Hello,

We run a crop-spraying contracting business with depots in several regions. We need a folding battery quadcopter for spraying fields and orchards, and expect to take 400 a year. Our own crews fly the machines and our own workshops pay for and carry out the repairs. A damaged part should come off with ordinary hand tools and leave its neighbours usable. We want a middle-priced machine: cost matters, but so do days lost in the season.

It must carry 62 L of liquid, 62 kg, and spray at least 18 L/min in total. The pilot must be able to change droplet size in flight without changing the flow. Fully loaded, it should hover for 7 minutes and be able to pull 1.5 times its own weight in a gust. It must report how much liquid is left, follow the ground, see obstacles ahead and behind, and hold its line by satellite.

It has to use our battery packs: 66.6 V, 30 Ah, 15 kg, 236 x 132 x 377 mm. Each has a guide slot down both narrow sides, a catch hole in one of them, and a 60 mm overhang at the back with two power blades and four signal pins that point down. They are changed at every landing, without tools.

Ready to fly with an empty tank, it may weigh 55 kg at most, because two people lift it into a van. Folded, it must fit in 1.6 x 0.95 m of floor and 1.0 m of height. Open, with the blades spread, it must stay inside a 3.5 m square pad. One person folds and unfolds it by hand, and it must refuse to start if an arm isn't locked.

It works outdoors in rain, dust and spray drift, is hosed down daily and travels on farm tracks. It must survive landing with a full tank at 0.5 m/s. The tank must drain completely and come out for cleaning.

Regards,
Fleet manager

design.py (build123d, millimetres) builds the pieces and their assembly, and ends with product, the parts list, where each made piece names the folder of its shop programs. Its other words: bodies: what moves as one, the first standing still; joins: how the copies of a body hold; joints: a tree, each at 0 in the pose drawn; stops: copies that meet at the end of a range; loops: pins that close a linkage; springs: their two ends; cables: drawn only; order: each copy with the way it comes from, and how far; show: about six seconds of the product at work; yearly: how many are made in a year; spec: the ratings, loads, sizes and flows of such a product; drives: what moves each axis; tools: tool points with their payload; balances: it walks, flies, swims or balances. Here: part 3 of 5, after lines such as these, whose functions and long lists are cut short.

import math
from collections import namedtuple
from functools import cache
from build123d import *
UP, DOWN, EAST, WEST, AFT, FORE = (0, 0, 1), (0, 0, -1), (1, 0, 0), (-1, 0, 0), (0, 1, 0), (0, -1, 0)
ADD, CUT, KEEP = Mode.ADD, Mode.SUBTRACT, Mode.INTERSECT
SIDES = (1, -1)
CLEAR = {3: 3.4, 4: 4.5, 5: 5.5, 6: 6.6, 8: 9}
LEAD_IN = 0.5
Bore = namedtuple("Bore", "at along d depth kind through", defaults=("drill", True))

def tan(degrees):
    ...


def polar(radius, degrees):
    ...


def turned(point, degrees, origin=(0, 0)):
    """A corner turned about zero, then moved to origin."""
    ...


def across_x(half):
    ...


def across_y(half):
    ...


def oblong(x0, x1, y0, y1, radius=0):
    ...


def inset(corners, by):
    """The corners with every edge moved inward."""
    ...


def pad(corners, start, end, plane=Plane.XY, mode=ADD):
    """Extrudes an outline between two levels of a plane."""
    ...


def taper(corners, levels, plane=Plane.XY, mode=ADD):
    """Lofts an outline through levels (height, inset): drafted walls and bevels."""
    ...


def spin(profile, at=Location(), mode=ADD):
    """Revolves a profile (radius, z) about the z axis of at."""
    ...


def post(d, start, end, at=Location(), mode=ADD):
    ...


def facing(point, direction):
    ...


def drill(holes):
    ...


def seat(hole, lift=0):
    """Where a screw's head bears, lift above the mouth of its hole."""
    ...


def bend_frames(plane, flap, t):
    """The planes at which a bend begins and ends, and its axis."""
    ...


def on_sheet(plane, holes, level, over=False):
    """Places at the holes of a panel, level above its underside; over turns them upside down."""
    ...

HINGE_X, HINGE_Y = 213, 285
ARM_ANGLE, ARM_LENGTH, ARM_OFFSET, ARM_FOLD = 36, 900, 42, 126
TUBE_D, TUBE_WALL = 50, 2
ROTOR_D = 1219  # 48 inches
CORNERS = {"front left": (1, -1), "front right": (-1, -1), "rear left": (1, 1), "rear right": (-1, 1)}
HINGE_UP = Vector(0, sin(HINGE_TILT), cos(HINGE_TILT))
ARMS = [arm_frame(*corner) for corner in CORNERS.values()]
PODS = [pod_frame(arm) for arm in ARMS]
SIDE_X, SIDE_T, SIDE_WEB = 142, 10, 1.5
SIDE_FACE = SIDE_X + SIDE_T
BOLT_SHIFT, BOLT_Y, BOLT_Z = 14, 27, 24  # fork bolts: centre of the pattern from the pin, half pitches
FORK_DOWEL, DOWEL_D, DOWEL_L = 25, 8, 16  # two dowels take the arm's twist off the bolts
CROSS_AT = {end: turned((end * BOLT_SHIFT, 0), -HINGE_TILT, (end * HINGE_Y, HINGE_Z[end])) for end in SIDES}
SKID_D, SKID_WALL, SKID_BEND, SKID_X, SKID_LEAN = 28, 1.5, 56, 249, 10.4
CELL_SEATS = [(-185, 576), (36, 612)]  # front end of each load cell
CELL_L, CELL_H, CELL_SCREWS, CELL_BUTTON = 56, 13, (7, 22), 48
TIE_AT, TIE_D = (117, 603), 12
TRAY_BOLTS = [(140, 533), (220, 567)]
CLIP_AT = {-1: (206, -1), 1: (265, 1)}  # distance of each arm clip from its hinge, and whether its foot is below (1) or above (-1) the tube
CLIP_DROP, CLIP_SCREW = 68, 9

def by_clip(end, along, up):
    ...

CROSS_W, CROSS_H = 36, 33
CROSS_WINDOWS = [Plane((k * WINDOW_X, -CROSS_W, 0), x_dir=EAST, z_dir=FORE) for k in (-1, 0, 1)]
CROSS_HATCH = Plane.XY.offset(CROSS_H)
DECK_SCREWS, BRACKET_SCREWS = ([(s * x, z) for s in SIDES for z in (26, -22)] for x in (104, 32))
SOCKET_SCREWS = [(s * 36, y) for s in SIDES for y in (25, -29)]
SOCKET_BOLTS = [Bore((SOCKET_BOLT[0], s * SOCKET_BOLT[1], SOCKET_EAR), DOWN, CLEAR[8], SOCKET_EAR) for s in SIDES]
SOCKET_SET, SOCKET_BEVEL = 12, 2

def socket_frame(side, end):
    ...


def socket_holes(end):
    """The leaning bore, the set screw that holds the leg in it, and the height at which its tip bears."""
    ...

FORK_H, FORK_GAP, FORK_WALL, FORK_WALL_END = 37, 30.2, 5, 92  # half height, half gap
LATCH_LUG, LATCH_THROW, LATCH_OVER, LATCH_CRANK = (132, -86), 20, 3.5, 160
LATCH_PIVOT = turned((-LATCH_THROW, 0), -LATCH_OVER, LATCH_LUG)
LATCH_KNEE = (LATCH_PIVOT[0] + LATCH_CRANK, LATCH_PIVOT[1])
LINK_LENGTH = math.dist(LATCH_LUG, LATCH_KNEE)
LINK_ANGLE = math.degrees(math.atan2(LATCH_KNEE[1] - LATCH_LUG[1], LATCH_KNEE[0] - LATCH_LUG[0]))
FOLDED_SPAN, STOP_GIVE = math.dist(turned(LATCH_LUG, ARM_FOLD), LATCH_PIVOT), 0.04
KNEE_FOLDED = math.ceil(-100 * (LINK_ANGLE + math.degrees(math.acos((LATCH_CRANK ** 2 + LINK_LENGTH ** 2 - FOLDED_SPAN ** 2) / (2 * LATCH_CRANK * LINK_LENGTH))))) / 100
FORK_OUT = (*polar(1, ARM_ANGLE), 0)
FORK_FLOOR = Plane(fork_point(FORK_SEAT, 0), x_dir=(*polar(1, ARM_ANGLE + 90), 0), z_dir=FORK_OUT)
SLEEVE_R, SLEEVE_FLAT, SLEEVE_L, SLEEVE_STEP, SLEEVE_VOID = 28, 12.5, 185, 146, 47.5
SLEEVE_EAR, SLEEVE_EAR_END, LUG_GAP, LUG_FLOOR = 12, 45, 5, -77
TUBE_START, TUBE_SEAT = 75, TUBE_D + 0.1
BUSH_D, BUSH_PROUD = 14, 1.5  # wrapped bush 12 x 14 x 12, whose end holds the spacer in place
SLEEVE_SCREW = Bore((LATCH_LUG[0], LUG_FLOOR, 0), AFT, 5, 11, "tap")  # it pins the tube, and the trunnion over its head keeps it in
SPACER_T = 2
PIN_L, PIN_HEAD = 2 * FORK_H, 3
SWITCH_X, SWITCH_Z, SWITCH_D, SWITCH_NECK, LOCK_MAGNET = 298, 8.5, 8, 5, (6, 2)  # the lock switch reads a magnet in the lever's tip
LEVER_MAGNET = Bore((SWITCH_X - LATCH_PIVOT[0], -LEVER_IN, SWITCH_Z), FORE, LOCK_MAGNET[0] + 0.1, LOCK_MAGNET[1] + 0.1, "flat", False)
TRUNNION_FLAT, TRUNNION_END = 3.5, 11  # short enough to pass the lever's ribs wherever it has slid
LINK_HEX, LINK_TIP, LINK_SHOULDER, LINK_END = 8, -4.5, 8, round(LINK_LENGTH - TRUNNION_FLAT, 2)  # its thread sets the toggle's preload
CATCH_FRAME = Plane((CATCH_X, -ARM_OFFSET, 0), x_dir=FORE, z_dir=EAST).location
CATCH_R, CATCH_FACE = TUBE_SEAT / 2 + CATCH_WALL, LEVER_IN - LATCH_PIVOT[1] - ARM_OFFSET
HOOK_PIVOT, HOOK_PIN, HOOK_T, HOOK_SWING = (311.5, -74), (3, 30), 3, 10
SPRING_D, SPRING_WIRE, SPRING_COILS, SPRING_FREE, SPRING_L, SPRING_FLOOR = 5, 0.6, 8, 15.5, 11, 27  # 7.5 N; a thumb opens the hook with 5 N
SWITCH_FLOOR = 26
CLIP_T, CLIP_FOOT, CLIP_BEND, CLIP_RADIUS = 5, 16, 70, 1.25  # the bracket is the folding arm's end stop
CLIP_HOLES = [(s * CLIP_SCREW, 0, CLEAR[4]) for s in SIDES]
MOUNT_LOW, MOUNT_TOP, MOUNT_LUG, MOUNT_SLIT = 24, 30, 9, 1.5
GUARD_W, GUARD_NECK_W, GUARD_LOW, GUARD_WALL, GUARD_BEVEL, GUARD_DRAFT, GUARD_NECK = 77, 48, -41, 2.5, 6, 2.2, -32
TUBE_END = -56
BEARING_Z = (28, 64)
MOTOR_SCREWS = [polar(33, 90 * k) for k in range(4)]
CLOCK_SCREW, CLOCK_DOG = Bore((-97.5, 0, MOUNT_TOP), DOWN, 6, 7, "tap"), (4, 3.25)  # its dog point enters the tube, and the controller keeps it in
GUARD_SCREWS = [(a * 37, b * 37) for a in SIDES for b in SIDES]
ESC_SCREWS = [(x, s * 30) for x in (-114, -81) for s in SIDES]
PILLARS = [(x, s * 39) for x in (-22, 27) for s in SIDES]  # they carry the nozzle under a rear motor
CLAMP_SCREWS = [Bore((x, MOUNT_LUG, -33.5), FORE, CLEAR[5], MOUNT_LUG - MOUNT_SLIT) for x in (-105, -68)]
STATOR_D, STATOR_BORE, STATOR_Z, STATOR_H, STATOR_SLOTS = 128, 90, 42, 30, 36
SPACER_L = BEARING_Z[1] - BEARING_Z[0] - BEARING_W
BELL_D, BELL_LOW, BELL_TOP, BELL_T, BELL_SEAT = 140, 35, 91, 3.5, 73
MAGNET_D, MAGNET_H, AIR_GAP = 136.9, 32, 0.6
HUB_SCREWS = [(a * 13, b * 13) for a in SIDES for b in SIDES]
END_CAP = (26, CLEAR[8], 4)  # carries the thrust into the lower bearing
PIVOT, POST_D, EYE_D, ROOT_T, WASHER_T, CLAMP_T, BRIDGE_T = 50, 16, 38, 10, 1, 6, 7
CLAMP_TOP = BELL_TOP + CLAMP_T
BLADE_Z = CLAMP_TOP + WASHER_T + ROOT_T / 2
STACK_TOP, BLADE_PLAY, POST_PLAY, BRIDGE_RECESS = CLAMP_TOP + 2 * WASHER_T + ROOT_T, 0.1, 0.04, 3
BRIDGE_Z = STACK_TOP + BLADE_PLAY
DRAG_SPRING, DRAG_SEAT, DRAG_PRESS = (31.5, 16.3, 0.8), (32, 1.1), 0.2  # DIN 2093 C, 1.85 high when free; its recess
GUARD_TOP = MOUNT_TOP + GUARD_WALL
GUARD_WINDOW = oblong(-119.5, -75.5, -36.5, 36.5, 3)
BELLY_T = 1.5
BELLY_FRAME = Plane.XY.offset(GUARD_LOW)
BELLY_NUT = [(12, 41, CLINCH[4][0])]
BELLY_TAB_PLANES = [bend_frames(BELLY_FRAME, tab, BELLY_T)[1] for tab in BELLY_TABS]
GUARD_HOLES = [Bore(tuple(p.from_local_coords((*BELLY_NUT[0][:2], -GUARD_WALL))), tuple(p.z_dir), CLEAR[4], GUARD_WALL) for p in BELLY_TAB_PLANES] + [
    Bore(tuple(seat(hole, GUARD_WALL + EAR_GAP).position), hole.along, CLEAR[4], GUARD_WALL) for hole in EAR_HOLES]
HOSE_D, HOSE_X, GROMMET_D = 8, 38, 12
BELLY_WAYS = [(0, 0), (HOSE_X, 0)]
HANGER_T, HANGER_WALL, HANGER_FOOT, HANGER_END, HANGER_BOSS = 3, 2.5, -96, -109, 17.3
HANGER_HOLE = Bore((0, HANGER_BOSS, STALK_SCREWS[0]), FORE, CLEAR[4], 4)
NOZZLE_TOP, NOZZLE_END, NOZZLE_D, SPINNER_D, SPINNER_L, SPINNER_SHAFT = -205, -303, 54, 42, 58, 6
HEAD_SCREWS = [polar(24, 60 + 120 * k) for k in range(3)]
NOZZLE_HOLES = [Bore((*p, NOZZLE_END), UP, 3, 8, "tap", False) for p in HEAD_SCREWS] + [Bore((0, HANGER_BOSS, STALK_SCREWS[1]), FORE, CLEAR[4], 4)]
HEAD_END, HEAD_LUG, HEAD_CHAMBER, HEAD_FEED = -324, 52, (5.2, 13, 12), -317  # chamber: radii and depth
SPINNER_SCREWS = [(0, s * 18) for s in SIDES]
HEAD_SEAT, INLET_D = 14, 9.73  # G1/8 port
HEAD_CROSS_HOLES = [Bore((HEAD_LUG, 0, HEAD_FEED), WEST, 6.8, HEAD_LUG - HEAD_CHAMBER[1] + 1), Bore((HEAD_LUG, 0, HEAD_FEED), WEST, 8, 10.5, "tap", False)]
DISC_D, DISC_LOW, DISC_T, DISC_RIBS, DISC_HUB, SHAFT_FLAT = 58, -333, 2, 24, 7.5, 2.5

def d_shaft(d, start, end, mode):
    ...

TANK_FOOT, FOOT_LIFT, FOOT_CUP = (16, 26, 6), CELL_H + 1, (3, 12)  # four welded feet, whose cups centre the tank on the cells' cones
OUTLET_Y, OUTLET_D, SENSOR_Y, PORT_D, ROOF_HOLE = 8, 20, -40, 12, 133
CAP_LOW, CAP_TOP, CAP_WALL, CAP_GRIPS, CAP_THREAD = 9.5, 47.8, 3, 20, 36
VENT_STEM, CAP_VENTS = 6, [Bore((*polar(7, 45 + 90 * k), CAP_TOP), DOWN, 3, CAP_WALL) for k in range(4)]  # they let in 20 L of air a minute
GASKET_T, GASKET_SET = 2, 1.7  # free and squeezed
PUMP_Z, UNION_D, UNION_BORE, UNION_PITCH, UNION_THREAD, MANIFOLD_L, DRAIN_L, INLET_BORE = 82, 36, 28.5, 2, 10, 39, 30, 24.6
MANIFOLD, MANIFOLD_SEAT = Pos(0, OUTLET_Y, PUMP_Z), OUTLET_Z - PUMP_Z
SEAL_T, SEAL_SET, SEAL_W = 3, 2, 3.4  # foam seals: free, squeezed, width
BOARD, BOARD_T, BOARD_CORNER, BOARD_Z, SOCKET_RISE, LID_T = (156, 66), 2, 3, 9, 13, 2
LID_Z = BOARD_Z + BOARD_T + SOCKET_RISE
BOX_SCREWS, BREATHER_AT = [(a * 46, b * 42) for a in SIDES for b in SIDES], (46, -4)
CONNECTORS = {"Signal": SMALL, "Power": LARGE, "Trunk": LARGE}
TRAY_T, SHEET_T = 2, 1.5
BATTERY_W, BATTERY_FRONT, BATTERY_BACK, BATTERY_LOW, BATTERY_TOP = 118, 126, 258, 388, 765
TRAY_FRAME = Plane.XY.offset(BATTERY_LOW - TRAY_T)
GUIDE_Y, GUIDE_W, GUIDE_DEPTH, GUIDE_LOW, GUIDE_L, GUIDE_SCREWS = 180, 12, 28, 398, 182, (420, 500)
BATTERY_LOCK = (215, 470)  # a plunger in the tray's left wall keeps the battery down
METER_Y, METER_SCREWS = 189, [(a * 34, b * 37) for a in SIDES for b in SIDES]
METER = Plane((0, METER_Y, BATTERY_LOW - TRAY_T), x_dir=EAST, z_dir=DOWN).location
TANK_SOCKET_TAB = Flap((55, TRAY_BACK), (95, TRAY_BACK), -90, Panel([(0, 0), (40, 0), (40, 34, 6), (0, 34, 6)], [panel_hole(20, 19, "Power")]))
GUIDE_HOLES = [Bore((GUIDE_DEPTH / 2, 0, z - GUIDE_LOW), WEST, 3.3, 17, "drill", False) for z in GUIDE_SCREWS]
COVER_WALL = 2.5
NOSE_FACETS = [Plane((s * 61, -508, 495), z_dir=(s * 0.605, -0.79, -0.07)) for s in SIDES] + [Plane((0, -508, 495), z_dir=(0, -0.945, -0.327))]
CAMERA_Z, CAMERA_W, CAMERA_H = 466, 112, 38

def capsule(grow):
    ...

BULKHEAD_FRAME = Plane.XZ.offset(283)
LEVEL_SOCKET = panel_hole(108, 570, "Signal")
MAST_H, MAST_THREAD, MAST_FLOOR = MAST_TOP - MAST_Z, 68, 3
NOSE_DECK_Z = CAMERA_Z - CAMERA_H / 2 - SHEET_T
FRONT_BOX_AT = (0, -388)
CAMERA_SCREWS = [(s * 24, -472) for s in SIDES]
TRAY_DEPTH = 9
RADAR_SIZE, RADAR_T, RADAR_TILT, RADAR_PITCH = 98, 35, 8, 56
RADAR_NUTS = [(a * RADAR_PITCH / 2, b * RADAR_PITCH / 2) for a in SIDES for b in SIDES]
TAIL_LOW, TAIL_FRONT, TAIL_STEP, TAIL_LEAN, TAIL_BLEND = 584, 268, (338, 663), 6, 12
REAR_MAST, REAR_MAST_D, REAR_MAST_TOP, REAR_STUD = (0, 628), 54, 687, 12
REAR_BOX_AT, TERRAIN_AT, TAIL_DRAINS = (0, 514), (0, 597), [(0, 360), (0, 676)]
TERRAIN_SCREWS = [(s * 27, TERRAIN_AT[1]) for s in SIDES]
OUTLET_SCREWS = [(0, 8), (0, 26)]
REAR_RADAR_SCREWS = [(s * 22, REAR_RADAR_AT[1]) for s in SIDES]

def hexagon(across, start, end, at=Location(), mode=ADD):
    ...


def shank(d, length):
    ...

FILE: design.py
def make_grommet(hole, bore):
    r = hole / 2
    with BuildPart() as grommet:
        spin([(bore / 2, 1.5), (r + 1.5, 1.5), (r + 2.5, 0), (r, 0), (r, -SHEET_T), (r + 0.7, -SHEET_T), (r - 0.6, -SHEET_T - 1.8), (bore / 2, -SHEET_T - 1.8)])
    return grommet.part


def make_shaft_seal():
    with BuildPart() as seal:
        spin([(7.65, 0), (8, 0.7), (8, 6.3), (7.65, 7), (6.8, 7), (6.6, 2), (5.1, 2), (5.3, 6.2), (4.6, 6.6), (3, 5), (4.4, 2), (4.5, 0)])
    return seal.part


VALVE_THREAD, VALVE_H = 8, 34


def make_drip_valve():
    """It keeps the tank, 0.6 m higher, from draining through the nozzle when the pump stands. Its poppet and spring are left out"""
    with BuildPart() as valve:
        spin([(3, -VALVE_THREAD), (INLET_D / 2, -VALVE_THREAD), (INLET_D / 2, 0), (6.9, 0), (6.9, VALVE_H - 3), (5, VALVE_H - 3), (5, VALVE_H - 2), (6, VALVE_H - 2), (6, VALVE_H),
              (4.1, VALVE_H), (4.1, VALVE_H - 18), (3, VALVE_H - 18)])
        hexagon(14, 0, 4, Rot(0, 0, 30))
        post(6, -VALVE_THREAD, 5, mode=CUT)
    return valve.part


# ---------------------------------------------------------------- bought units

TUBE_L = ARM_LENGTH + TUBE_END - TUBE_START


def arm_tube(end):
    """A hole near the tip sets the rotor's axis; there is one for the left arm and one for the right."""
    tops = [Plane(Pos(-TUBE_START, ARM_OFFSET) * arm.inverse() * pod * Pos(CLOCK_SCREW.at[0], 0, TUBE_D / 2)) for arm, pod, at in zip(ARMS, PODS, CORNERS.values()) if at[1] == end]
    with BuildPart() as tube:
        spin(oblong(TUBE_D / 2 - TUBE_WALL, TUBE_D / 2, 0, TUBE_L), Rot(0, 90, 0))
        drill([Bore((SLEEVE_SCREW.at[0] - TUBE_START, -TUBE_D / 2, 0), AFT, 5.1, 4), Bore((SWITCH_X - TUBE_START, -TUBE_D / 2, SWITCH_Z), AFT, SWITCH_NECK + 0.1, 6)]
              + [Bore(tuple(top.origin), tuple(-top.z_dir), CLOCK_DOG[0] + 0.1, 4) for top in tops])
    return tube.part


# The blades are carbon laminate on a foam core. A pair lifts 287 N in full hover (2,140 rpm, 17 N m) and 490 N at 2,810 rpm (29 N m).
# Stations at even steps from root to tip: leading edge, trailing edge, pitch, thickness.
BLADE_STATIONS = [(12, -12, 0, 6), (27, -36, 10, 9), (34, -58, 18, 9.5), (35, -61, 18, 9), (34, -57, 17, 8.2), (32, -51, 16, 7.2), (30, -45, 14.5, 6.2),
                  (27, -40, 13.5, 5.4), (24, -35, 12.5, 4.6), (20, -30, 11.5, 3.8), (16, -26, 11, 3), (10, -21, 10.5, 2.2)]
BLADE_ROOT, BLADE_TIP = 11, ROTOR_D / 2 - PIVOT
BLADE_AXIS, BLADE_CAMBER, BLADE_EDGE = 4, 0.04, 0.9
BLADE_TONGUE = across_y([(-EYE_D / 2, EYE_D / 2, EYE_D / 2 - 0.1), (12, EYE_D / 2, 20), (46, 5, 5)])
CHORD_STEPS = [(k / 8) ** 2 for k in range(9)]


def blade_point(k, share, side):
    """At station k, a share of the chord behind the leading edge; side 1 is the upper face, -1 the lower."""
    lead, trail, pitch, thick = BLADE_STATIONS[k]
    y = lead + share * (trail - lead)
    half = 5 * (thick - BLADE_EDGE) * (0.2969 * share ** 0.5 - 0.126 * share - 0.3516 * share ** 2 + 0.2843 * share ** 3 - 0.1036 * share ** 4) + BLADE_EDGE / 2
    camber = 4 * BLADE_CAMBER * (lead - trail) * share * (1 - share)
    return Vector(BLADE_ROOT + (BLADE_TIP - BLADE_ROOT) * k / (len(BLADE_STATIONS) - 1), y, (y - BLADE_AXIS) * tan(pitch) + camber + side * half)


def aerofoil(k):
    upper, lower = ([blade_point(k, share, side) for share in CHORD_STEPS] for side in SIDES)
    skins = [Edge.make_spline(points, parameters=list(range(len(points)))) for points in (upper, lower[::-1])]
    return Face(Wire([skins[0], Edge.make_line(upper[-1], lower[-1]), skins[1], Edge.make_line(lower[0], upper[0])]))


@cache
def make_blade_ccw():
    with BuildPart() as blade:
        loft([aerofoil(k) for k in range(len(BLADE_STATIONS))])
        pad(BLADE_TONGUE, -ROOT_T / 2, ROOT_T / 2)
        post(POST_D + 0.1, -ROOT_T, ROOT_T, mode=CUT)
        post(4, -ROOT_T, ROOT_T, Pos(31, 0), CUT)
    return blade.part


def make_blade_cw():
    with BuildPart() as blade:
        add(mirror(make_blade_ccw(), Plane.XZ, mode=Mode.PRIVATE))
    return blade.part


def make_motor_stator():
    r, top = STATOR_D / 2, STATOR_Z + STATOR_H
    with BuildPart() as stator:
        spin([(STATOR_BORE / 2, STATOR_Z), (50, STATOR_Z), (51, STATOR_Z - 5), (r - 4, STATOR_Z - 5), (r - 3, STATOR_Z), (r, STATOR_Z), (r, top), (r - 3, top), (r - 4, top + 5),
              (51, top + 5), (50, top), (STATOR_BORE / 2, top)])
        with BuildSketch(Plane.XY.offset(STATOR_Z - 5)):
            with PolarLocations(r - 7, STATOR_SLOTS):
                Rectangle(16, 1.6)
        extrude(amount=STATOR_H + 10, mode=CUT)
    return stator.part


def make_magnet_ring():
    with BuildPart() as magnets:
        spin(oblong(STATOR_D / 2 + AIR_GAP, MAGNET_D / 2, BELL_SEAT - MAGNET_H, BELL_SEAT))
        with BuildSketch(Plane.XY.offset(BELL_SEAT - MAGNET_H)):
            with PolarLocations(STATOR_D / 2 + AIR_GAP, 42):
                Rectangle(4.4, 1.6)
        extrude(amount=MAGNET_H, mode=CUT)
    return magnets.part


ESC_SEAT, ESC_TOP = 10, 56


def make_speed_controller():
    with BuildPart() as unit:
        pad(inset(GUARD_WINDOW, 0.5), MOUNT_TOP, GUARD_TOP + 0.5)
        taper(oblong(-127, -72.5, -45, 45, 5), [(GUARD_TOP + 0.5, 0), (45, 0), (48, 2)])
        for k in range(-5, 6):
            pad([(-125, 47), (-75, 47), (-79, ESC_TOP), (-89, ESC_TOP), (-92, ESC_TOP - 3), (-108, ESC_TOP - 3), (-111, ESC_TOP), (-121, ESC_TOP)], 8.2 * k - 1, 8.2 * k + 1, Plane.XZ)
        for point in ESC_SCREWS:
            post(CLEAR[4], MOUNT_TOP, ESC_TOP, Pos(*point), CUT)
            post(8.4, MOUNT_TOP + ESC_SEAT, ESC_TOP, Pos(*point), CUT)
    return unit.part


SWITCH_TAIL = 5


def make_lock_switch():
    """Its neck goes through the catch and the tube's wall, and so places the catch."""
    with BuildPart() as switch:
        post(SWITCH_D, 0, CATCH_FACE - SWITCH_FLOOR - 0.5)
        post(SWITCH_NECK, -SWITCH_TAIL, 0)
    return switch.part


def make_spinner_motor():
    with BuildPart() as motor:
        post(SPINNER_D, NOZZLE_END, NOZZLE_END + SPINNER_L)
        post(27, NOZZLE_END + 8, NOZZLE_END + SPINNER_L - 8, mode=CUT)
        post(SPINNER_SHAFT + 0.04, NOZZLE_END, NOZZLE_END + SPINNER_L - 2, mode=CUT)
        for point in SPINNER_SCREWS:
            post(3, NOZZLE_END, NOZZLE_END + 8, Pos(*point), CUT)
    return motor.part


def make_spinner_rotor():
    with BuildPart() as rotor:
        post(SPINNER_SHAFT, HEAD_END - 1, NOZZLE_END + SPINNER_L - 3)
        post(26, NOZZLE_END + 8.2, NOZZLE_END + SPINNER_L - 8.2)
        d_shaft(SPINNER_SHAFT, DISC_LOW + DISC_T, HEAD_END - 1, ADD)
        post(3, DISC_LOW + DISC_T, DISC_LOW + DISC_T + 8, mode=CUT)
    return rotor.part


PUMP_MOUTH, PUMP_END, PUMP_OUTLET, UNION_GRIP = GASKET_SET, 70, (23, 52), 8  # along its axis from the manifold's end face


def make_pump_housing():
    z, reach = PUMP_OUTLET
    with BuildPart() as pump:
        spin([(0, PUMP_MOUTH), (16.8, PUMP_MOUTH), (16.8, PUMP_MOUTH + 3), (13, PUMP_MOUTH + 3), (13, 12), (30, 14, 2), (30, 33), (27.5, 33), (27.5, PUMP_END, 4), (0, PUMP_END)])
        post(HOSE_D + 4, 20, reach, Pos(0, 0, z) * Rot(-90, 0, 0))
        spin([(0, PUMP_MOUTH), (9, PUMP_MOUTH), (9, 17), (26, 17), (26, 29), (3.02, 29), (3.02, 37), (18, 37), (18, 62), (3.02, 62), (3.02, 67), (0, 67)], mode=CUT)
        post(HOSE_D, 20, reach, Pos(0, 0, z) * Rot(-90, 0, 0), CUT)
    return pump.part


def make_pump_impeller():
    with BuildPart() as impeller:
        spin([(0, 22), (4, 26), (22, 26), (22, 28.5), (3, 28.5), (3, 37.2), (17.5, 37.2), (17.5, 61.8), (3, 61.8), (3, 66), (0, 66)])
        for k in range(6):
            pad([turned(c, 60 * k) for c in [(7, 0), (15, 2), (20, 8), (18.8, 9), (14.2, 3.4), (7, 1.6)]], 17.6, 26)
    return impeller.part


def make_union_nut():
    with BuildPart() as nut:
        spin([(UNION_D / 2, -UNION_GRIP), (23, -UNION_GRIP), (23, 8), (13.2, 8), (13.2, PUMP_MOUTH + 3), (UNION_D / 2, PUMP_MOUTH + 3)])
        with BuildSketch(Plane.XY.offset(-UNION_GRIP)):
            with PolarLocations(23, 12):
                Rectangle(3, 4)
        extrude(amount=UNION_GRIP + 8, mode=CUT)
    return nut.part


def make_filter_cap():
    with BuildPart() as cap:
        spin([(UNION_D / 2, -UNION_GRIP), (22, -UNION_GRIP), (22, 5), (0, 5), (0, GASKET_SET), (UNION_D / 2, GASKET_SET)])
        with BuildSketch(Plane.XY.offset(-UNION_GRIP)):
            with PolarLocations(22, 12):
                Rectangle(2.4, 4)
        extrude(amount=UNION_GRIP + 5, mode=CUT)
    return cap.part


def make_filter_cartridge():
    """The liquid enters at its collar and leaves through the mesh between its ribs. The mesh isn't drawn"""
    top, r = 0.2 - DRAIN_L - MANIFOLD_SEAT, INLET_BORE / 2 - 0.1
    with BuildPart() as cage:
        post(2 * r, GASKET_SET - 2, GASKET_SET)
        spin(oblong(OUTLET_D / 2, r, top, top + 8))
        for k in range(4):
            pad([turned(c, 45 + 90 * k) for c in oblong(OUTLET_D / 2, OUTLET_D / 2 + 1.5, -1, 1)], top + 8, GASKET_SET - 2)
    return cage.part


LEVEL_THREAD, LEVEL_L = 14, 12


def make_level_sensor():
    with BuildPart() as sensor:
        post(PORT_D, -LEVEL_THREAD, 0)
        hexagon(19, 0, 5)
        post(17, 5, LEVEL_L)
    return sensor.part


METER_PORT, METER_AXIS, METER_REACH, METER_EAR = 14, 15, 48, 3


def make_flowmeter():
    with BuildPart() as meter:
        taper(oblong(-45, 45, -30, 30, 6), [(0, 0), (26, 0), (31, 5)])
        for x, y in METER_SCREWS:
            pad(oblong(x - 5, x + 5, y * 0.7, y * 1.14, 3), 0, METER_EAR)
            post(CLEAR[3], 0, METER_EAR, Pos(x, y), CUT)
        for s in SIDES:
            at = Pos(s * METER_PORT, 0, METER_AXIS) * Rot(90, 0, 0)
            hexagon(21, -METER_REACH + 4, METER_REACH - 4, at)
            post(15, -METER_REACH, METER_REACH, at)
            post(HOSE_D, -METER_REACH, METER_REACH, at, CUT)
    return meter.part


def make_vent_valve():
    """A rubber umbrella under the cap's air holes lets air in; a duckbill in its stem lets it out when the sun warms the tank."""
    r = VENT_STEM / 2
    with BuildPart() as valve:
        spin([(1.2, -2.4), (4.5, -2.2), (11, -0.5), (11, 0), (9.5, 0), (4.5, -1), (r, -1), (r, CAP_WALL), (r + 0.6, CAP_WALL), (1, CAP_WALL + 3), (0, CAP_WALL + 3), (0, CAP_WALL + 2.4), (1.2, CAP_WALL)])
    return valve.part


CELL_SEAT = 8


def make_load_cell():
    with BuildPart() as cell:
        pad([(0, 0), (29, 0), (29, 2), (CELL_L, 2), (CELL_L, CELL_H), (0, CELL_H)], -SIDE_T / 2, SIDE_T / 2, Plane.YZ)
        spin([(0, CELL_H), (4.5, CELL_H), *((r, FOOT_LIFT + FOOT_CUP[1] / 2 - r) for r in (4.5, 2)), (0, FOOT_LIFT + FOOT_CUP[1] / 2 - 2)], Pos(0, CELL_BUTTON))
        for y in CELL_SCREWS:
            post(CLEAR[4], 0, CELL_H, Pos(0, y), CUT)
            post(7.6, CELL_SEAT, CELL_H, Pos(0, y), CUT)
    return cell.part


PLUNGER_D, PLUNGER_PIN, PLUNGER_THREAD, PLUNGER_TRAVEL, PLUNGER_HEX, PLUNGER_WASHER = 10, 5, 14, 11, 6, (20, 10.5, 2)


def make_plunger_body():
    with BuildPart() as body:
        spin(shank(PLUNGER_D, PLUNGER_THREAD) + [(0, 0)])
        hexagon(13, 0, PLUNGER_HEX)
        post(PLUNGER_PIN + 0.06, -PLUNGER_THREAD, PLUNGER_HEX, mode=CUT)
    return body.part


def make_plunger_pin():
    low = PLUNGER_HEX + 0.3
    with BuildPart() as pin:
        spin(shank(PLUNGER_PIN, PLUNGER_THREAD + PLUNGER_TRAVEL)[:-1] + [(PLUNGER_PIN / 2, low), (6.5, low), (6.5, low + 7, 4), (10.5, low + 12, 2), (10.5, low + 20, 5), (0, low + 20)])
    return pin.part


SOCKET_Z0, SOCKET_H, SOCKET_BASE, SOCKET_BACK, BLADE_X, LUG_Z = CROSS_AT[1][1] + CROSS_H, 30, 6, 34, 14, 14.5


def make_socket_contact():
    """One pole: jaws for the battery's blade, and the potted lug that its leads are welded to."""
    with BuildPart() as contact:
        pad(oblong(-5, 5, -17, 17), 8, SOCKET_H - 2)
        pad(oblong(-8, 8, 17, 29), LUG_Z - 6.5, LUG_Z + 6.5)
        pad(oblong(-1.48, 1.48, -15, 15), SOCKET_H - 20, SOCKET_H, mode=CUT)
    return contact.part


SIGNAL_TONGUE = oblong(-2.5, 2.5, -8, 8, 1)  # four pins, for the pack's bus

def make_battery_socket():
    contact = make_socket_contact()
    with BuildPart() as socket:
        pad(oblong(-43, 43, -31, 35, 4), 0, SOCKET_BASE)
        pad(oblong(-29, 29, -24, SOCKET_BACK, 4), 0, SOCKET_H)
        for s in SIDES:
            pad(oblong(s * BLADE_X - 2, s * BLADE_X + 2, -15, 15), SOCKET_H - 20, SOCKET_H, mode=CUT)
            add(Pos(s * BLADE_X, 0) * contact, mode=CUT)
        pad(inset(SIGNAL_TONGUE, -0.2), SOCKET_H - 10, SOCKET_H, mode=CUT)
        for x, y in SOCKET_SCREWS:
            post(CLEAR[4], 0, SOCKET_BASE, Pos(x, -y), CUT)
    return socket.part


def make_battery():
    plug_low, y = SOCKET_Z0 + SOCKET_H + 1.5, CROSS_AT[1][0]
    with BuildPart() as battery:
        taper(oblong(-BATTERY_W, BATTERY_W, BATTERY_FRONT, BATTERY_BACK, 12), [(BATTERY_LOW, 4), (BATTERY_LOW + 6, 0), (BATTERY_TOP - 5, 0), (BATTERY_TOP, 4)])
        pad(oblong(-30, 30, BATTERY_BACK - 10, 318, 6), plug_low, 748)
        pad([(x, y + along, corner) for x, along, corner in SIGNAL_TONGUE], plug_low - 10, plug_low)
        lock_y, lock_z = BATTERY_LOCK  # its ramp pushes the plunger back as the pack drops in
        pad([(BATTERY_W - 1, lock_z - 40), (BATTERY_W + 8, lock_z - 12), (BATTERY_W + 8, lock_z + 15), (BATTERY_W - 1, lock_z + 15)], -lock_y - 10, 10 - lock_y, Plane.XZ)
        post(PLUNGER_PIN + 2, -1, 9, facing((BATTERY_W, *BATTERY_LOCK), EAST), CUT)
        for s in SIDES:
            pad(oblong(s * BLADE_X - 1.48, s * BLADE_X + 1.48, y - 14, y + 14), plug_low - 18, plug_low)
            slot = across_x([(GUIDE_W / 2 + 4, BATTERY_LOW), (GUIDE_W / 2 + 0.4, BATTERY_LOW + 12), (GUIDE_W / 2 + 0.4, 640)])
            pad([(GUIDE_Y + along, z) for along, z in slot], s * (SIDE_X - TRAY_T - GUIDE_DEPTH - 0.5), s * SIDE_X, Plane.YZ, CUT)
            pad(oblong(-60, 60, GUIDE_Y + 12 + s * 10, GUIDE_Y + 12 + s * 45, 10), BATTERY_TOP - 38, BATTERY_TOP, mode=CUT)
        pad(oblong(-52, 52, GUIDE_Y - 10, GUIDE_Y + 34), BATTERY_TOP - 38, BATTERY_TOP - 14, mode=CUT)
    return battery.part


OUTLET_L, OUTLET_GRIP, OUTLET_POLES, OUTLET_TOP = 34, 24, (18, 32), 40.5  # lengths of socket and plug, heights of poles and socket
OUTLET_NOSE = across_x([(5.5, OUTLET_POLES[0] - 6, 5), (5.5, OUTLET_POLES[1] + 6, 1)])  # its shape is its key


def make_motor_socket():
    with BuildPart() as socket:
        pad(across_x([(4.5, 0), (4.5, 7), (8, 10, 2), (8, OUTLET_TOP, 3)]), -OUTLET_L, 0, Plane.XZ)
        pad(inset(OUTLET_NOSE, -0.1), -16, 0, Plane.XZ, CUT)
        pad([(5, OUTLET_TOP), (8.9, OUTLET_TOP), (8.9, OUTLET_TOP + 0.7), (8, OUTLET_TOP + 0.7)], -3, 3, Plane.YZ)
        for point in OUTLET_SCREWS:
            post(3, 0, 8, Pos(*point), CUT)
    return socket.part


def make_motor_plug():
    with BuildPart() as plug:
        pad(OUTLET_NOSE, -16, 0, Plane.XZ)
        pad(inset(OUTLET_NOSE, -2), 0, OUTLET_GRIP, Plane.XZ)
        pad([(y, OUTLET_TOP + z) for y, z in ((-12, -1), (-9, -1), (-9, 0.8), (9, 0.8), (9, 0.2), (10, 0.2), (13, 2), (-12, 2))], -3, 3, Plane.YZ)  # its latch
    return plug.part


def make_panel_socket(size):
    """It stands on the board; the seal in its shoulder isn't drawn"""
    top = SOCKET_RISE + size.barrel
    with BuildPart() as socket:
        spin([(0, 0), (size.body / 2, 0), (size.body / 2, SOCKET_RISE), (size.d / 2, SOCKET_RISE), (size.d / 2, top - LEAD_IN), (size.d / 2 - LEAD_IN, top), (0, top)])
    return socket.part


def make_plug(size):
    """Its origin is the end of the socket's barrel."""
    low, top = LID_T + size.nut + 0.5 - size.barrel, LID_T + size.height - size.barrel
    with BuildPart() as plug:
        spin([(size.d / 2, low), (size.grip / 2, low), (size.grip / 2, 3), (0.42 * size.grip, 4), (0.42 * size.grip, top - 8), (0.27 * size.grip, top), (0, top), (0, 0), (size.d / 2, 0)])
    return plug.part


def make_front_antenna():
    with BuildPart() as antenna:
        spin([(0, -8), (MAST_THREAD / 2, -8), (MAST_THREAD / 2, 0), (40, 0), (40, 4), (36.5, 8), (35, 83, 3), (27, 83), (26, 82), (25, 83), (0, 83)])
    return antenna.part


def make_rear_antenna():
    with BuildPart() as antenna:
        spin([(0, -12), (REAR_STUD / 2, -12), (REAR_STUD / 2, 0), (28, 0), (28, 2), (25.5, 4), (25, 44, 3), (0, 44)])
    return antenna.part


CAMERA_FACE, CAMERA_BACK, LAMP_X = NOSE_FACETS[2].offset(2), -462, 35


def on_camera(x):
    return Plane((x, CAMERA_FACE.origin.Y + (CAMERA_FACE.origin.Z - CAMERA_Z) * CAMERA_FACE.z_dir.Z / CAMERA_FACE.z_dir.Y, CAMERA_Z), x_dir=EAST, z_dir=CAMERA_FACE.z_dir).location


def make_camera():
    with BuildPart() as camera:
        pad(capsule(0), -CAMERA_BACK, 520, Plane.XZ)
        split(bisect_by=CAMERA_FACE, keep=Keep.BOTTOM)
        spin([(0, 0), (9, 0), (8, 7), (5.5, 7), (5, 5.5), (0, 6)], on_camera(0))
        for s in SIDES:
            post(17, -3, 1, on_camera(s * LAMP_X), CUT)
        for point in CAMERA_SCREWS:
            post(3, CAMERA_Z - CAMERA_H / 2, CAMERA_Z - CAMERA_H / 2 + 8, Pos(*point), CUT)
    return camera.part


def make_lamp_lens():
    with BuildPart() as lens:
        spin([(0, -3), (8.5, -3), (8.5, 0), (5, 1.6, 6), (0, 1.6)])
    return lens.part


def make_front_radar():
    half = RADAR_SIZE / 2
    with BuildPart() as radar:
        taper(oblong(-half, half, -half, half, 9), [(0, 2), (3, 0), (RADAR_T - 3, 0), (RADAR_T, 3)])
        with BuildSketch(Plane.XY.offset(RADAR_T - 14)):
            Rectangle(120, 120)
            RectangleRounded(RADAR_SIZE - 2, RADAR_SIZE - 2, 8, mode=CUT)
        extrude(amount=1.2, mode=CUT)
        for x, y in RADAR_NUTS:
            post(3, 0, 8, Pos(x, y), CUT)
            post(5, RADAR_T - 3, RADAR_T, Pos(1.4 * x, 1.4 * y), CUT)
    return radar.part


def make_rear_radar():
    with BuildPart() as radar:
        pad(oblong(-32, 32, -9, 9, 4), 0, 46)
        for x, _ in REAR_RADAR_SCREWS:
            post(3, 0, 8, Pos(x, 0), CUT)
    return radar.part


TERRAIN = (64, 46, 16)


def make_terrain_radar():
    """It looks down through the deck and the plastic pan."""
    with BuildPart() as radar:
        add(module(TERRAIN))
        for x, _ in TERRAIN_SCREWS:
            post(3, 0, 8, Pos(x, 0), CUT)
    return radar.part


CONTROLLER_AT, CONTROLLER, RECEIVER_AT, RECEIVER, PAD_T = (0, -311), (76, 42, 24), (-88, -303), (60, 26, 16), 5
AERIALS, AERIAL = [(s * 160, -382) for s in SIDES], (44, 16, 3)  # on the chin's floor, with no metal below or beside them


def module(size):
    with BuildPart() as unit:
        taper(oblong(-size[0] / 2, size[0] / 2, -size[1] / 2, size[1] / 2, 4), [(0, 0), (size[2] - 2, 0), (size[2], 2)])
    return unit.part


DAMPING_PAD = oblong(-28, 28, -12, 12, 3)


def make_damping_pad():
    with BuildPart() as foam:
        pad(DAMPING_PAD, 0, PAD_T)
    return foam.part


# ---------------------------------------------------------------- building it up

PLACES, BODIES, JOINS, JOINTS, STOPS, LOOPS, SPRINGS, DRIVES = {}, {"frame": []}, [], [], [], [], [], []
HERE, OVER = Location(), Rot(180, 0, 0)


def listed(vector, digits=4):
    return [round(v, digits) + 0 for v in Vector(vector)]


class Bench:
    """Where pieces go together: a frame for their places, the body that they belong to, and the steps so far."""

    def __init__(self, frame=HERE, body="frame", steps=None):
        self.frame, self.body, self.steps = frame, body, [] if steps is None else steps

    def on(self, body=None, frame=HERE):
        """The same work, seen from another frame or carried by another body."""
        return Bench(self.frame * frame, body or self.body, self.steps)

    def aside(self, body=None):
        """A bench for a group that is built first and then taken in."""
        return Bench(self.frame, body or self.body)

    def way(self, direction):
        return listed((self.frame * Pos(direction)).position - self.frame.position)

    def copy(self, name, spot=HERE):
        PLACES.setdefault(name, []).append(self.frame * spot)
        BODIES.setdefault(self.body, []).append(f"{name}-{len(PLACES[name])}")
        return BODIES[self.body][-1]

    def put(self, copies, *moves):
        """The moves lead from the place outward."""
        way = {"path": [self.way(m) for m in moves]} if len(moves) > 1 else {"from": self.way(Vector(moves[0]).normalized()), "travel": round(Vector(moves[0]).length)} if moves else {}
        self.steps.append({"put": copies, **way})

    def fit(self, name, spot=HERE, *moves, **joins):
        copy = self.copy(name, spot)
        self.put([copy], *moves)
        JOINS.extend([copy, other, kind] for kind, other in joins.items())
        return copy

    def fit_all(self, name, spots, travel, **joins):
        """Each copy comes in along its own axis; those that come the same way share a step."""
        ways, copies = {}, [self.copy(name, spot) for spot in spots]
        for copy, spot in zip(copies, spots):
            ways.setdefault(tuple(listed(Plane(spot).z_dir * travel)), []).append(copy)
            JOINS.extend([copy, other, kind] for kind, other in joins.items())
        for move, together in ways.items():
            self.put(together, move)
        return copies

    def take(self, group, name, *moves):
        self.steps.append({"group": name, "steps": group.steps})
        self.put([f"@{name}"], *moves)

    def joint(self, name, moves, at=HERE, kind="hinge", **more):
        plane = Plane(self.frame * at)
        JOINTS.append({"name": name, "type": kind, "on": self.body, "moves": moves, "at": listed(plane.origin), "axis": listed(plane.z_dir, 6), **more})


def level(points, z, over=False):
    return [Pos(x, y, z) * Rot(180 * over, 0, 0) for x, y, *_ in points]


def seats(holes, lift=0):
    return [seat(hole, lift) for hole in holes]


def member_frame(side):
    """A side member's outline lies in x and y; its thickness runs to the aircraft's left."""
    return Plane.YZ.offset(side * SIDE_X).location


def on_side(side, point):
    return facing((side * SIDE_FACE, *point[:2]), (side, 0, 0))


CROSS_FRAMES = {-1: Pos(0, *CROSS_AT[-1]), 1: Pos(0, *CROSS_AT[1]) * OVER}


def build_frame(shop):
    crosses = {-1: shop.fit("Cross member", CROSS_FRAMES[-1])}
    members = {1: shop.fit("Side member left", member_frame(1), (60, 0, 0))}
    crosses[1] = shop.fit("Cross member", CROSS_FRAMES[1], (-60, 0, 0))
    shop.fit("Tie bar", Pos(0, *TIE_AT) * Rot(0, 90, 0), (-60, 0, 0))
    members[-1] = shop.fit("Side member right", member_frame(-1), (-60, 0, 0))
    shop.fit_all("Tie screw, thread lock", [on_side(s, TIE_AT) for s in SIDES], 35)
    for end, cross in crosses.items():
        shop.on(frame=CROSS_FRAMES[end]).fit_all("Edge trim", [wall.location for wall in CROSS_WINDOWS + [CROSS_HATCH] * (end > 0)], 10, snap=cross)
    forks = []
    for arm, (side, _) in zip(ARMS, CORNERS.values()):
        corner = shop.on(frame=arm)
        corner.fit_all("Fork dowel", [FORK_FLOOR.location * Pos(0, s * FORK_DOWEL, -DOWEL_L) for s in SIDES], 20, press=members[side])
        forks.append(corner.fit("Hinge fork", HERE, Vector(FORK_OUT) * 60))
        corner.fit_all("Fork bolt, thread lock", [FORK_FLOOR.location * Pos(a * BOLT_Y, b * BOLT_Z) for a in SIDES for b in SIDES], 40)
        corner.fit_all("Fork cable bush", [FORK_FLOOR.location], 20, glue=forks[-1])
    for side in SIDES:
        for y, z in CELL_SEATS:
            cell = shop.on(frame=Pos(side * (SIDE_X + SIDE_T / 2), y, z))
            cell.fit("Load cell", HERE, (0, 0, 40))
            cell.fit_all("Load cell screw, thread lock", level([(0, along) for along in CELL_SCREWS], CELL_SEAT), 30)
    return forks


def fit_nuts(bench, kind, sockets, t):
    bench.fit_all(f"Socket nut M{CONNECTORS[kind].d}", [spot * Pos(0, 0, SOCKET_RISE + t) for spot in sockets], 15)


def fit_plugs(bench, kind, sockets):
    bench.fit_all(f"{kind} plug", [spot * Pos(0, 0, SOCKET_RISE + CONNECTORS[kind].barrel) for spot in sockets], 12)


def fit_socket(bench, kind, spot, t):
    """From behind a sheet, with its nut in front."""
    bench.fit_all(f"{kind} socket", [spot], -20)
    fit_nuts(bench, kind, [spot], t)


TANK_SOCKET_AT, = on_sheet(bend_frames(TRAY_FRAME, TANK_SOCKET_TAB, TRAY_T)[1], TANK_SOCKET_TAB.panel.holes, TRAY_T + SOCKET_RISE, True)
LEVEL_SOCKET_AT, = on_sheet(BULKHEAD_FRAME, [LEVEL_SOCKET], SHEET_T + SOCKET_RISE, True)


def build_bay(shop):
    bay = shop.aside()
    tray, meter = bay.fit("Battery tray"), bay.on(frame=METER)
    meter.fit_all("Meter stud", level(METER_SCREWS, -TRAY_T), -15, press=tray)
    for side in SIDES:
        guide = bay.on(frame=Pos(side * (SIDE_X - TRAY_T - GUIDE_DEPTH / 2), GUIDE_Y, GUIDE_LOW) * Rot(0, 0, 90 - 90 * side))
        guide.fit("Battery guide", HERE, (-40, 0, 0))
        guide.fit_all("Guide screw", seats(GUIDE_HOLES, TRAY_T), 25)
    meter.fit("Flowmeter", HERE, (0, 0, 20))
    meter.fit_all("Meter nut", level(METER_SCREWS, METER_EAR), 10)
    fit_socket(bay, "Power", TANK_SOCKET_AT, TRAY_T)
    shop.take(bay, "battery bay", (0, 0, -260))
    shop.fit_all("Tray screw, thread lock", [facing((s * (SIDE_X - TRAY_T), *p), (-s, 0, 0)) for s in SIDES for p in TRAY_BOLTS], 25)
    socket = shop.on(frame=Pos(0, CROSS_AT[1][0], SOCKET_Z0))
    socket.put([socket.copy("Battery socket")] + [socket.copy("Socket contact", Pos(s * BLADE_X, 0)) for s in SIDES], (0, 0, 60))
    socket.fit_all("Socket screw, thread lock", level([(x, -y) for x, y in SOCKET_SCREWS], SOCKET_BASE), 40)


SET_SCREW_L = 8


def build_skid(shop, side):
    skid = shop.aside()
    skid.fit("Skid hoop", Pos(side * SKID_X, 0, SKID_D / 2) * Rot(0, -side * SKID_LEAN, 0))
    for end, name in ((-1, "Skid socket front"), (1, "Skid socket rear")):
        socket, (bore, _, tip) = skid.on(frame=socket_frame(side, end).location), socket_holes(end)
        socket.fit(name, HERE, Vector(bore.along) * 70)
        socket.fit_all("Skid set screw, thread lock", [Pos(SOCKET_SET, 0, tip + SET_SCREW_L)], 20)
    shop.take(skid, f"skid {'left' if side > 0 else 'right'}", (side * 25, 0, 0), (side * 200, 0, -60))
    shop.fit_all("Skid bolt, thread lock", [socket_frame(side, end).location * spot for end in SIDES for spot in seats(SOCKET_BOLTS)], 30)


def build_clip(shop, side, end):
    foot = Plane((side * SIDE_FACE, *by_clip(end, 0, -CLIP_DROP)), x_dir=(HINGE_UP * CLIP_AT[end][1]).cross(Vector(side, 0, 0)), z_dir=(side, 0, 0))
    holder = shop.on(frame=foot.location)
    bracket = holder.fit("Clip bracket", HERE, (0, 0, 40))
    holder.fit_all("Clip screw, thread lock", level(CLIP_HOLES, CLIP_T), 20)
    return holder.fit("Arm clip", Pos(0, CLIP_DROP, HINGE_X + ARM_OFFSET - SIDE_FACE) * Rot(0, -90, 0), (0, 0, 50), glue=bracket)


def pin_in(bench, name, at, top):
    """A pin from above, closed by a screw from below."""
    bench.fit_all(name, [Pos(*at) * top * Pos(0, 0, FORK_H)], PIN_L + 10)
    bench.fit_all(f"{name} screw, thread lock", [Pos(*at) * top * Pos(0, 0, -FORK_H) * OVER], 20)


def build_catch(arm, corner, tube):
    """The lever's stop on the tube, with the lock switch and the sprung hook."""
    unit, name = arm.aside(), f"{corner} hook"
    catch = unit.fit("Latch catch", CATCH_FRAME)
    spring = facing((SWITCH_X, -ARM_OFFSET - SPRING_FLOOR, 0), FORE)
    ends = [listed((arm.frame * spring * Pos(0, 0, z)).position) for z in (0, SPRING_L)]
    SPRINGS.append({"copy": unit.fit("Hook spring", spring, (0, -40, 0)), "from": [arm.body, ends[0]], "to": [name, ends[1]]})
    hook = unit.on(name).fit("Safety hook", Pos(*HOOK_PIVOT, -HOOK_T / 2), (0, -40, 0))
    unit.fit_all("Hook pin", [Pos(*HOOK_PIVOT, -HOOK_PIN[1] / 2)], 35, press=catch)
    arm.take(unit, f"{corner} catch", (TUBE_L, 0, 0))
    JOINS.append([catch, tube, "glue"])
    arm.fit_all("Lock switch", [facing((SWITCH_X, -ARM_OFFSET - SWITCH_FLOOR, SWITCH_Z), FORE)], 40, glue=catch)
    arm.joint(name, name, Pos(*HOOK_PIVOT), range=[-HOOK_SWING, 0])
    STOPS.extend({"joint": name, "at": angle, "between": [hook, catch]} for angle in (-HOOK_SWING, 0))
    return catch, hook


MOUTH_PROUD = 2


def build_arm(shop, corner, frame, fork):
    """The arm on its hinge, and its toggle latch."""
    side, end = CORNERS[corner]
    hinge, top = shop.on(frame=frame), OVER if side * end > 0 else HERE
    clip, arm = build_clip(shop, side, end), hinge.aside(f"{corner} arm")
    sleeve = arm.fit("Root sleeve")
    arm.fit_all("Hinge bush", [turn * Pos(0, 0, SLEEVE_R + BUSH_PROUD - SLEEVE_EAR) for turn in (HERE, OVER)], 20, press=sleeve)
    arm.fit_all("Sleeve cable bush", [facing((-MOUTH_PROUD, -ARM_OFFSET, 0), WEST)], 30, glue=sleeve)
    tube = arm.fit(f"Arm tube {corner.split()[0]}", Pos(TUBE_START, -ARM_OFFSET), (130, 0, 0), glue=sleeve)
    arm.fit_all("Tube screw", seats([SLEEVE_SCREW]), 35)
    catch, hook = build_catch(arm, corner, tube)
    arm.fit_all("Hinge spacer", [turn * Pos(0, 0, (SLEEVE_R + FORK_GAP - SPACER_T) / 2) for turn in (HERE, OVER)], 10)
    hinge.take(arm, f"{corner} arm", (0, 150, 0))
    pin_in(hinge, "Hinge pin", (0, 0), top)

    handle, along_link = hinge.aside(f"{corner} lever"), Pos(*LATCH_LUG) * Rot(0, 0, LINK_ANGLE)
    toggle = handle.on(f"{corner} link", along_link)
    hinge.on(toggle.body, along_link).fit_all("Arm trunnion", [top], 35)
    lever = handle.fit("Latch lever", Pos(*LATCH_PIVOT))
    handle.fit_all("Lock magnet", [Pos(*LATCH_PIVOT) * seat(LEVER_MAGNET, -LEVER_MAGNET.depth)], 10, glue=lever)
    toggle.fit_all("Lever trunnion", [Pos(LINK_LENGTH, 0) * top], 35)
    toggle.fit("Latch link", Rot(0, 90, 0), (0, 40, 0))
    toggle.fit_all("Link screw, thread lock", [Pos(LINK_LENGTH + TRUNNION_FLAT, 0) * Rot(0, 90, 0)], 60)
    hinge.take(handle, f"{corner} lever", (*polar(TRUNNION_FLAT - LINK_TIP + 0.5, LINK_ANGLE), 0), (0, -50, 0))
    pin_in(hinge, "Latch pin", LATCH_PIVOT, top)

    first = {f"{corner} hook": -HOOK_SWING} | folded_blades(corner) | ({} if end < 0 else folded_arm(corner.replace("rear", "front")))
    hinge.joint(f"{corner} fold", arm.body, range=[-STOP_GIVE, ARM_FOLD])
    hinge.joint(f"{corner} latch", handle.body, Pos(*LATCH_PIVOT), holds_by=[hook, lever])
    hinge.on(handle.body).joint(f"{corner} toggle", toggle.body, Pos(*LATCH_KNEE), range=[KNEE_FOLDED, 0], after=first)
    LOOPS.append({"between": [toggle.body, arm.body], "at": listed(toggle.frame.position), "axis": listed(Plane(frame).z_dir, 6)})
    STOPS.extend([{"joint": f"{corner} fold", "at": -STOP_GIVE, "between": [sleeve, fork]}, {"joint": f"{corner} fold", "at": ARM_FOLD, "between": [tube, clip]},
                  {"joint": f"{corner} toggle", "at": 0, "between": [lever, catch]}, {"joint": f"{corner} toggle", "at": KNEE_FOLDED, "between": [tube, clip]}])
    return tube


BLADE_STOWED, BLADE_SPLAY = 90, 5  # the rear pairs are turned out to clear the tank
BLADE_SWING = (-96.1, 125.7)  # from the bell's rim to a hub screw's head


def folded_blades(corner):
    side, end = CORNERS[corner]
    return {f"{corner} blade 1": BLADE_STOWED, f"{corner} blade 2": -BLADE_STOWED} | ({f"{corner} rotor": -side * BLADE_SPLAY} if end > 0 else {})


def folded_arm(corner):
    return folded_blades(corner) | {f"{corner} hook": -HOOK_SWING, f"{corner} toggle": KNEE_FOLDED}


ROTOR_FRAME = Rot(0, 0, 90)


def build_motor(pod, corner):
    motor, spinning = pod.aside(), f"{corner} rotor"
    carrier = motor.fit("Stator carrier")
    stator = motor.fit("Motor stator", HERE, (0, 0, 60), press=carrier)
    inner_rings = []
    for z in BEARING_Z[::-1]:
        outer, inner = motor.copy("Bearing outer ring", Pos(0, 0, z)), motor.on(spinning).copy("Bearing inner ring", Pos(0, 0, z))
        motor.put([outer, inner], (0, 0, -60))
        JOINS.append([outer, carrier, "press"])
        inner_rings.append(inner)
        if z == BEARING_Z[1]:
            motor.fit("Outer spacer", Pos(0, 0, z - SPACER_L), (0, 0, -50))
            motor.on(spinning).fit("Inner spacer", Pos(0, 0, z - SPACER_L), (0, 0, -50))
    rotor = motor.on(frame=ROTOR_FRAME).aside(spinning)
    bell = rotor.fit("Motor bell")
    magnets = rotor.fit("Magnet ring", HERE, (0, 0, -50), glue=bell)
    shaft = rotor.fit("Rotor shaft", HERE, (0, 0, -80))
    rotor.fit("Blade clamp", HERE, (0, 0, 30))
    rotor.fit_all("Hub screw, thread lock", level(HUB_SCREWS, CLAMP_TOP), 30)
    motor.take(rotor, spinning, (0, 0, 70))
    JOINS.extend([ring_, shaft, "press"] for ring_ in inner_rings)
    motor.on(spinning).fit("Shaft end cap", Pos(0, 0, BEARING_Z[0] - END_CAP[2]), (0, 0, -20))
    motor.on(spinning).fit_all("Shaft screw, thread lock", level([(0, 0)], BEARING_Z[0] - END_CAP[2], True), 30)
    pod.take(motor, f"{corner} motor", (0, 0, 70))
    pod.fit_all("Motor screw, thread lock", level(MOTOR_SCREWS, MOUNT_LOW, True), 30)
    pod.joint(spinning, spinning)
    DRIVES.append({"joint": spinning, "by": [stator, magnets], "rated": 18, "peak": 37, "speed": 2900 * 6})


def build_blades(pod, corner, hand):
    rotor = pod.on(f"{corner} rotor", ROTOR_FRAME)
    pivots = [(s * PIVOT, 0) for s in SIDES]
    washers = rotor.fit_all("Blade washer", level(pivots, CLAMP_TOP), 30)
    for k, washer in enumerate(washers):
        name, root = f"{corner} blade {k + 1}", Rot(0, 0, 180 * k) * Pos(PIVOT, 0, BLADE_Z)
        blade = rotor.on(name).fit("Blade CCW" if hand > 0 else "Blade CW", root, (0, 0, 40))
        rotor.joint(name, name, root, range=sorted(hand * end for end in BLADE_SWING), holds_by=[washer, blade])
    rotor.fit_all("Blade washer", level(pivots, STACK_TOP - WASHER_T), 20)
    rotor.fit_all("Drag spring", level(pivots, STACK_TOP - DRAG_PRESS), 20)
    rotor.fit("Clamp bridge", Pos(0, 0, BRIDGE_Z), (0, 0, 30))
    rotor.fit_all("Bridge washer", level(pivots, BRIDGE_Z + BRIDGE_T), 10)
    rotor.fit_all("Blade screw, thread lock", level(pivots, BRIDGE_Z + BRIDGE_T + BRIDGE_WASHER[2]), 30)


BRIDGE_WASHER = (16, 8.4, 1.6)


def build_pod(pod, corner, tube):
    pod.fit("Motor mount", HERE, (90, 0, 0), clamp=tube)
    pod.fit_all("Clocking screw, thread lock", [Pos(CLOCK_SCREW.at[0], 0, TUBE_D / 2)], 20)
    pod.fit_all("Clamp screw, thread lock", seats(CLAMP_SCREWS), 25)
    pod.fit("Motor guard", HERE, (0, 0, 90))
    pod.fit_all("Guard screw, thread lock", level(GUARD_SCREWS, GUARD_TOP), 20)
    pod.fit("Speed controller", HERE, (0, 0, 30))
    pod.fit_all("Controller screw, thread lock", level(ESC_SCREWS, MOUNT_TOP + ESC_SEAT), 40)
    build_motor(pod, corner)
    belly, sprays = pod.aside(), CORNERS[corner][1] > 0
    pod.fit_all("Nozzle pillar", level(PILLARS, MOUNT_LOW, True) * sprays, 20)
    plate = belly.fit("Belly plate")
    belly.fit_all("Clinch nut M4", [spot for plane in BELLY_TAB_PLANES for spot in on_sheet(plane, BELLY_NUT, BELLY_T)], 10, press=plate)
    belly.fit_all("Grommet", on_sheet(BELLY_FRAME, BELLY_WAYS, BELLY_T) * sprays, 8, snap=plate)
    pod.take(belly, f"{corner} belly", (0, 0, -70))
    pod.fit_all("Guard screw, thread lock", seats(GUARD_HOLES), 20)


def build_nozzle(pod, corner):
    spinning, nozzle = f"{corner} atomiser", pod.aside()
    head = nozzle.fit("Feed head")
    nozzle.fit_all("Shaft seal", level([(0, 0)], NOZZLE_END, True), -15, press=head)
    nozzle.fit_all("Feed plug, thread sealant", seats(HEAD_CROSS_HOLES[1:]), 15)
    motor = [nozzle.copy("Atomiser motor"), nozzle.on(spinning).copy("Atomiser rotor")]
    nozzle.put(motor, (0, 0, 45))
    nozzle.fit_all("Nozzle screw, thread lock", level(SPINNER_SCREWS, NOZZLE_END - HEAD_SEAT, True), 35)
    housing = nozzle.fit("Nozzle housing", HERE, (0, 0, 70))
    nozzle.fit_all("Nozzle screw, thread lock", level(HEAD_SCREWS, NOZZLE_END - HEAD_SEAT, True), 35)
    nozzle.fit_all("Drip-stop valve", [Pos(HOSE_X, 0, NOZZLE_END)], 15)
    nozzle.on(spinning).fit("Spray disc", HERE, (0, 0, -20))
    nozzle.on(spinning).fit_all("Disc screw, thread lock", level([(0, 0)], DISC_LOW, True), 15)
    stalk = nozzle.fit("Nozzle stalk", HERE, (0, 0, 30), glue=housing)
    nozzle.fit("Nozzle hanger", HERE, (0, 0, 50), glue=stalk)
    nozzle.fit_all("Stalk screw", seats([HANGER_HOLE, NOZZLE_HOLES[-1]]), 15)
    pod.take(nozzle, f"{corner} nozzle", (0, 0, -40))
    pod.fit_all("Hanger screw, thread lock", level(PILLARS, GUARD_LOW - HANGER_T, True), 20)
    pod.joint(spinning, spinning)
    DRIVES.append({"joint": spinning, "by": motor, "rated": 0.3, "peak": 0.6, "speed": 16000 * 6})


FRONT_BOX, REAR_BOX = Pos(*FRONT_BOX_AT, NOSE_DECK_Z + SHEET_T), Pos(*REAR_BOX_AT, TAIL_LOW + SHEET_T)
BREATHER = (10, 0.3)


def on_board(plugs, kind):
    return level([plug for plug in plugs.values() if plug[2] == kind], BOARD_Z + BOARD_T)


def build_box(box, name, plugs, deck):
    box.fit_all("Clinch nut M3", level(BOX_SCREWS, -SHEET_T, True), 8, press=deck)
    box.fit("Box tub", HERE, (0, 0, 30))
    unit, lid = box.aside(), box.aside()
    board = unit.fit(f"{name} board", Pos(0, 0, BOARD_Z))
    for kind in CONNECTORS:
        unit.fit_all(f"{kind} socket", on_board(plugs, kind), 10, solder=board)
    plate = lid.fit(f"{name} lid", Pos(0, 0, LID_Z))
    lid.fit("Box gasket", Pos(0, 0, LID_Z - SEAL_T), (0, 0, -10), glue=plate)
    lid.fit("Breather", Pos(*BREATHER_AT, LID_Z + LID_T), (0, 0, 10), glue=plate)
    unit.take(lid, f"{name.lower()} lid", (0, 0, 30))
    for kind in CONNECTORS:
        fit_nuts(unit, kind, on_board(plugs, kind), LID_T)
    box.take(unit, f"{name.lower()} board", (0, 0, 40))
    box.fit_all("Box screw, thread lock", level(BOX_SCREWS, LID_Z + LID_T), 40)


def plug_box(box, plugs):
    for kind in CONNECTORS:
        fit_plugs(box, kind, on_board(plugs, kind))


def foot_screws(end, screws=DECK_SCREWS):
    return [CROSS_FRAMES[end] * facing((x, -CROSS_W - SHEET_T, z), FORE) for x, z in screws]


def build_lower_cover(shop, name, top, aerials=()):
    pan = shop.aside()
    cover = pan.fit(f"{name} {'cover' if name == 'Chin' else 'pan'}")
    pan.fit(f"{name} gasket", Pos(0, 0, top), (0, 0, 10), glue=cover)
    pan.fit_all("Radio aerial", level(aerials, top - TRAY_DEPTH + COVER_WALL), 20, glue=cover)
    shop.take(pan, name.lower(), (0, 0, -40))
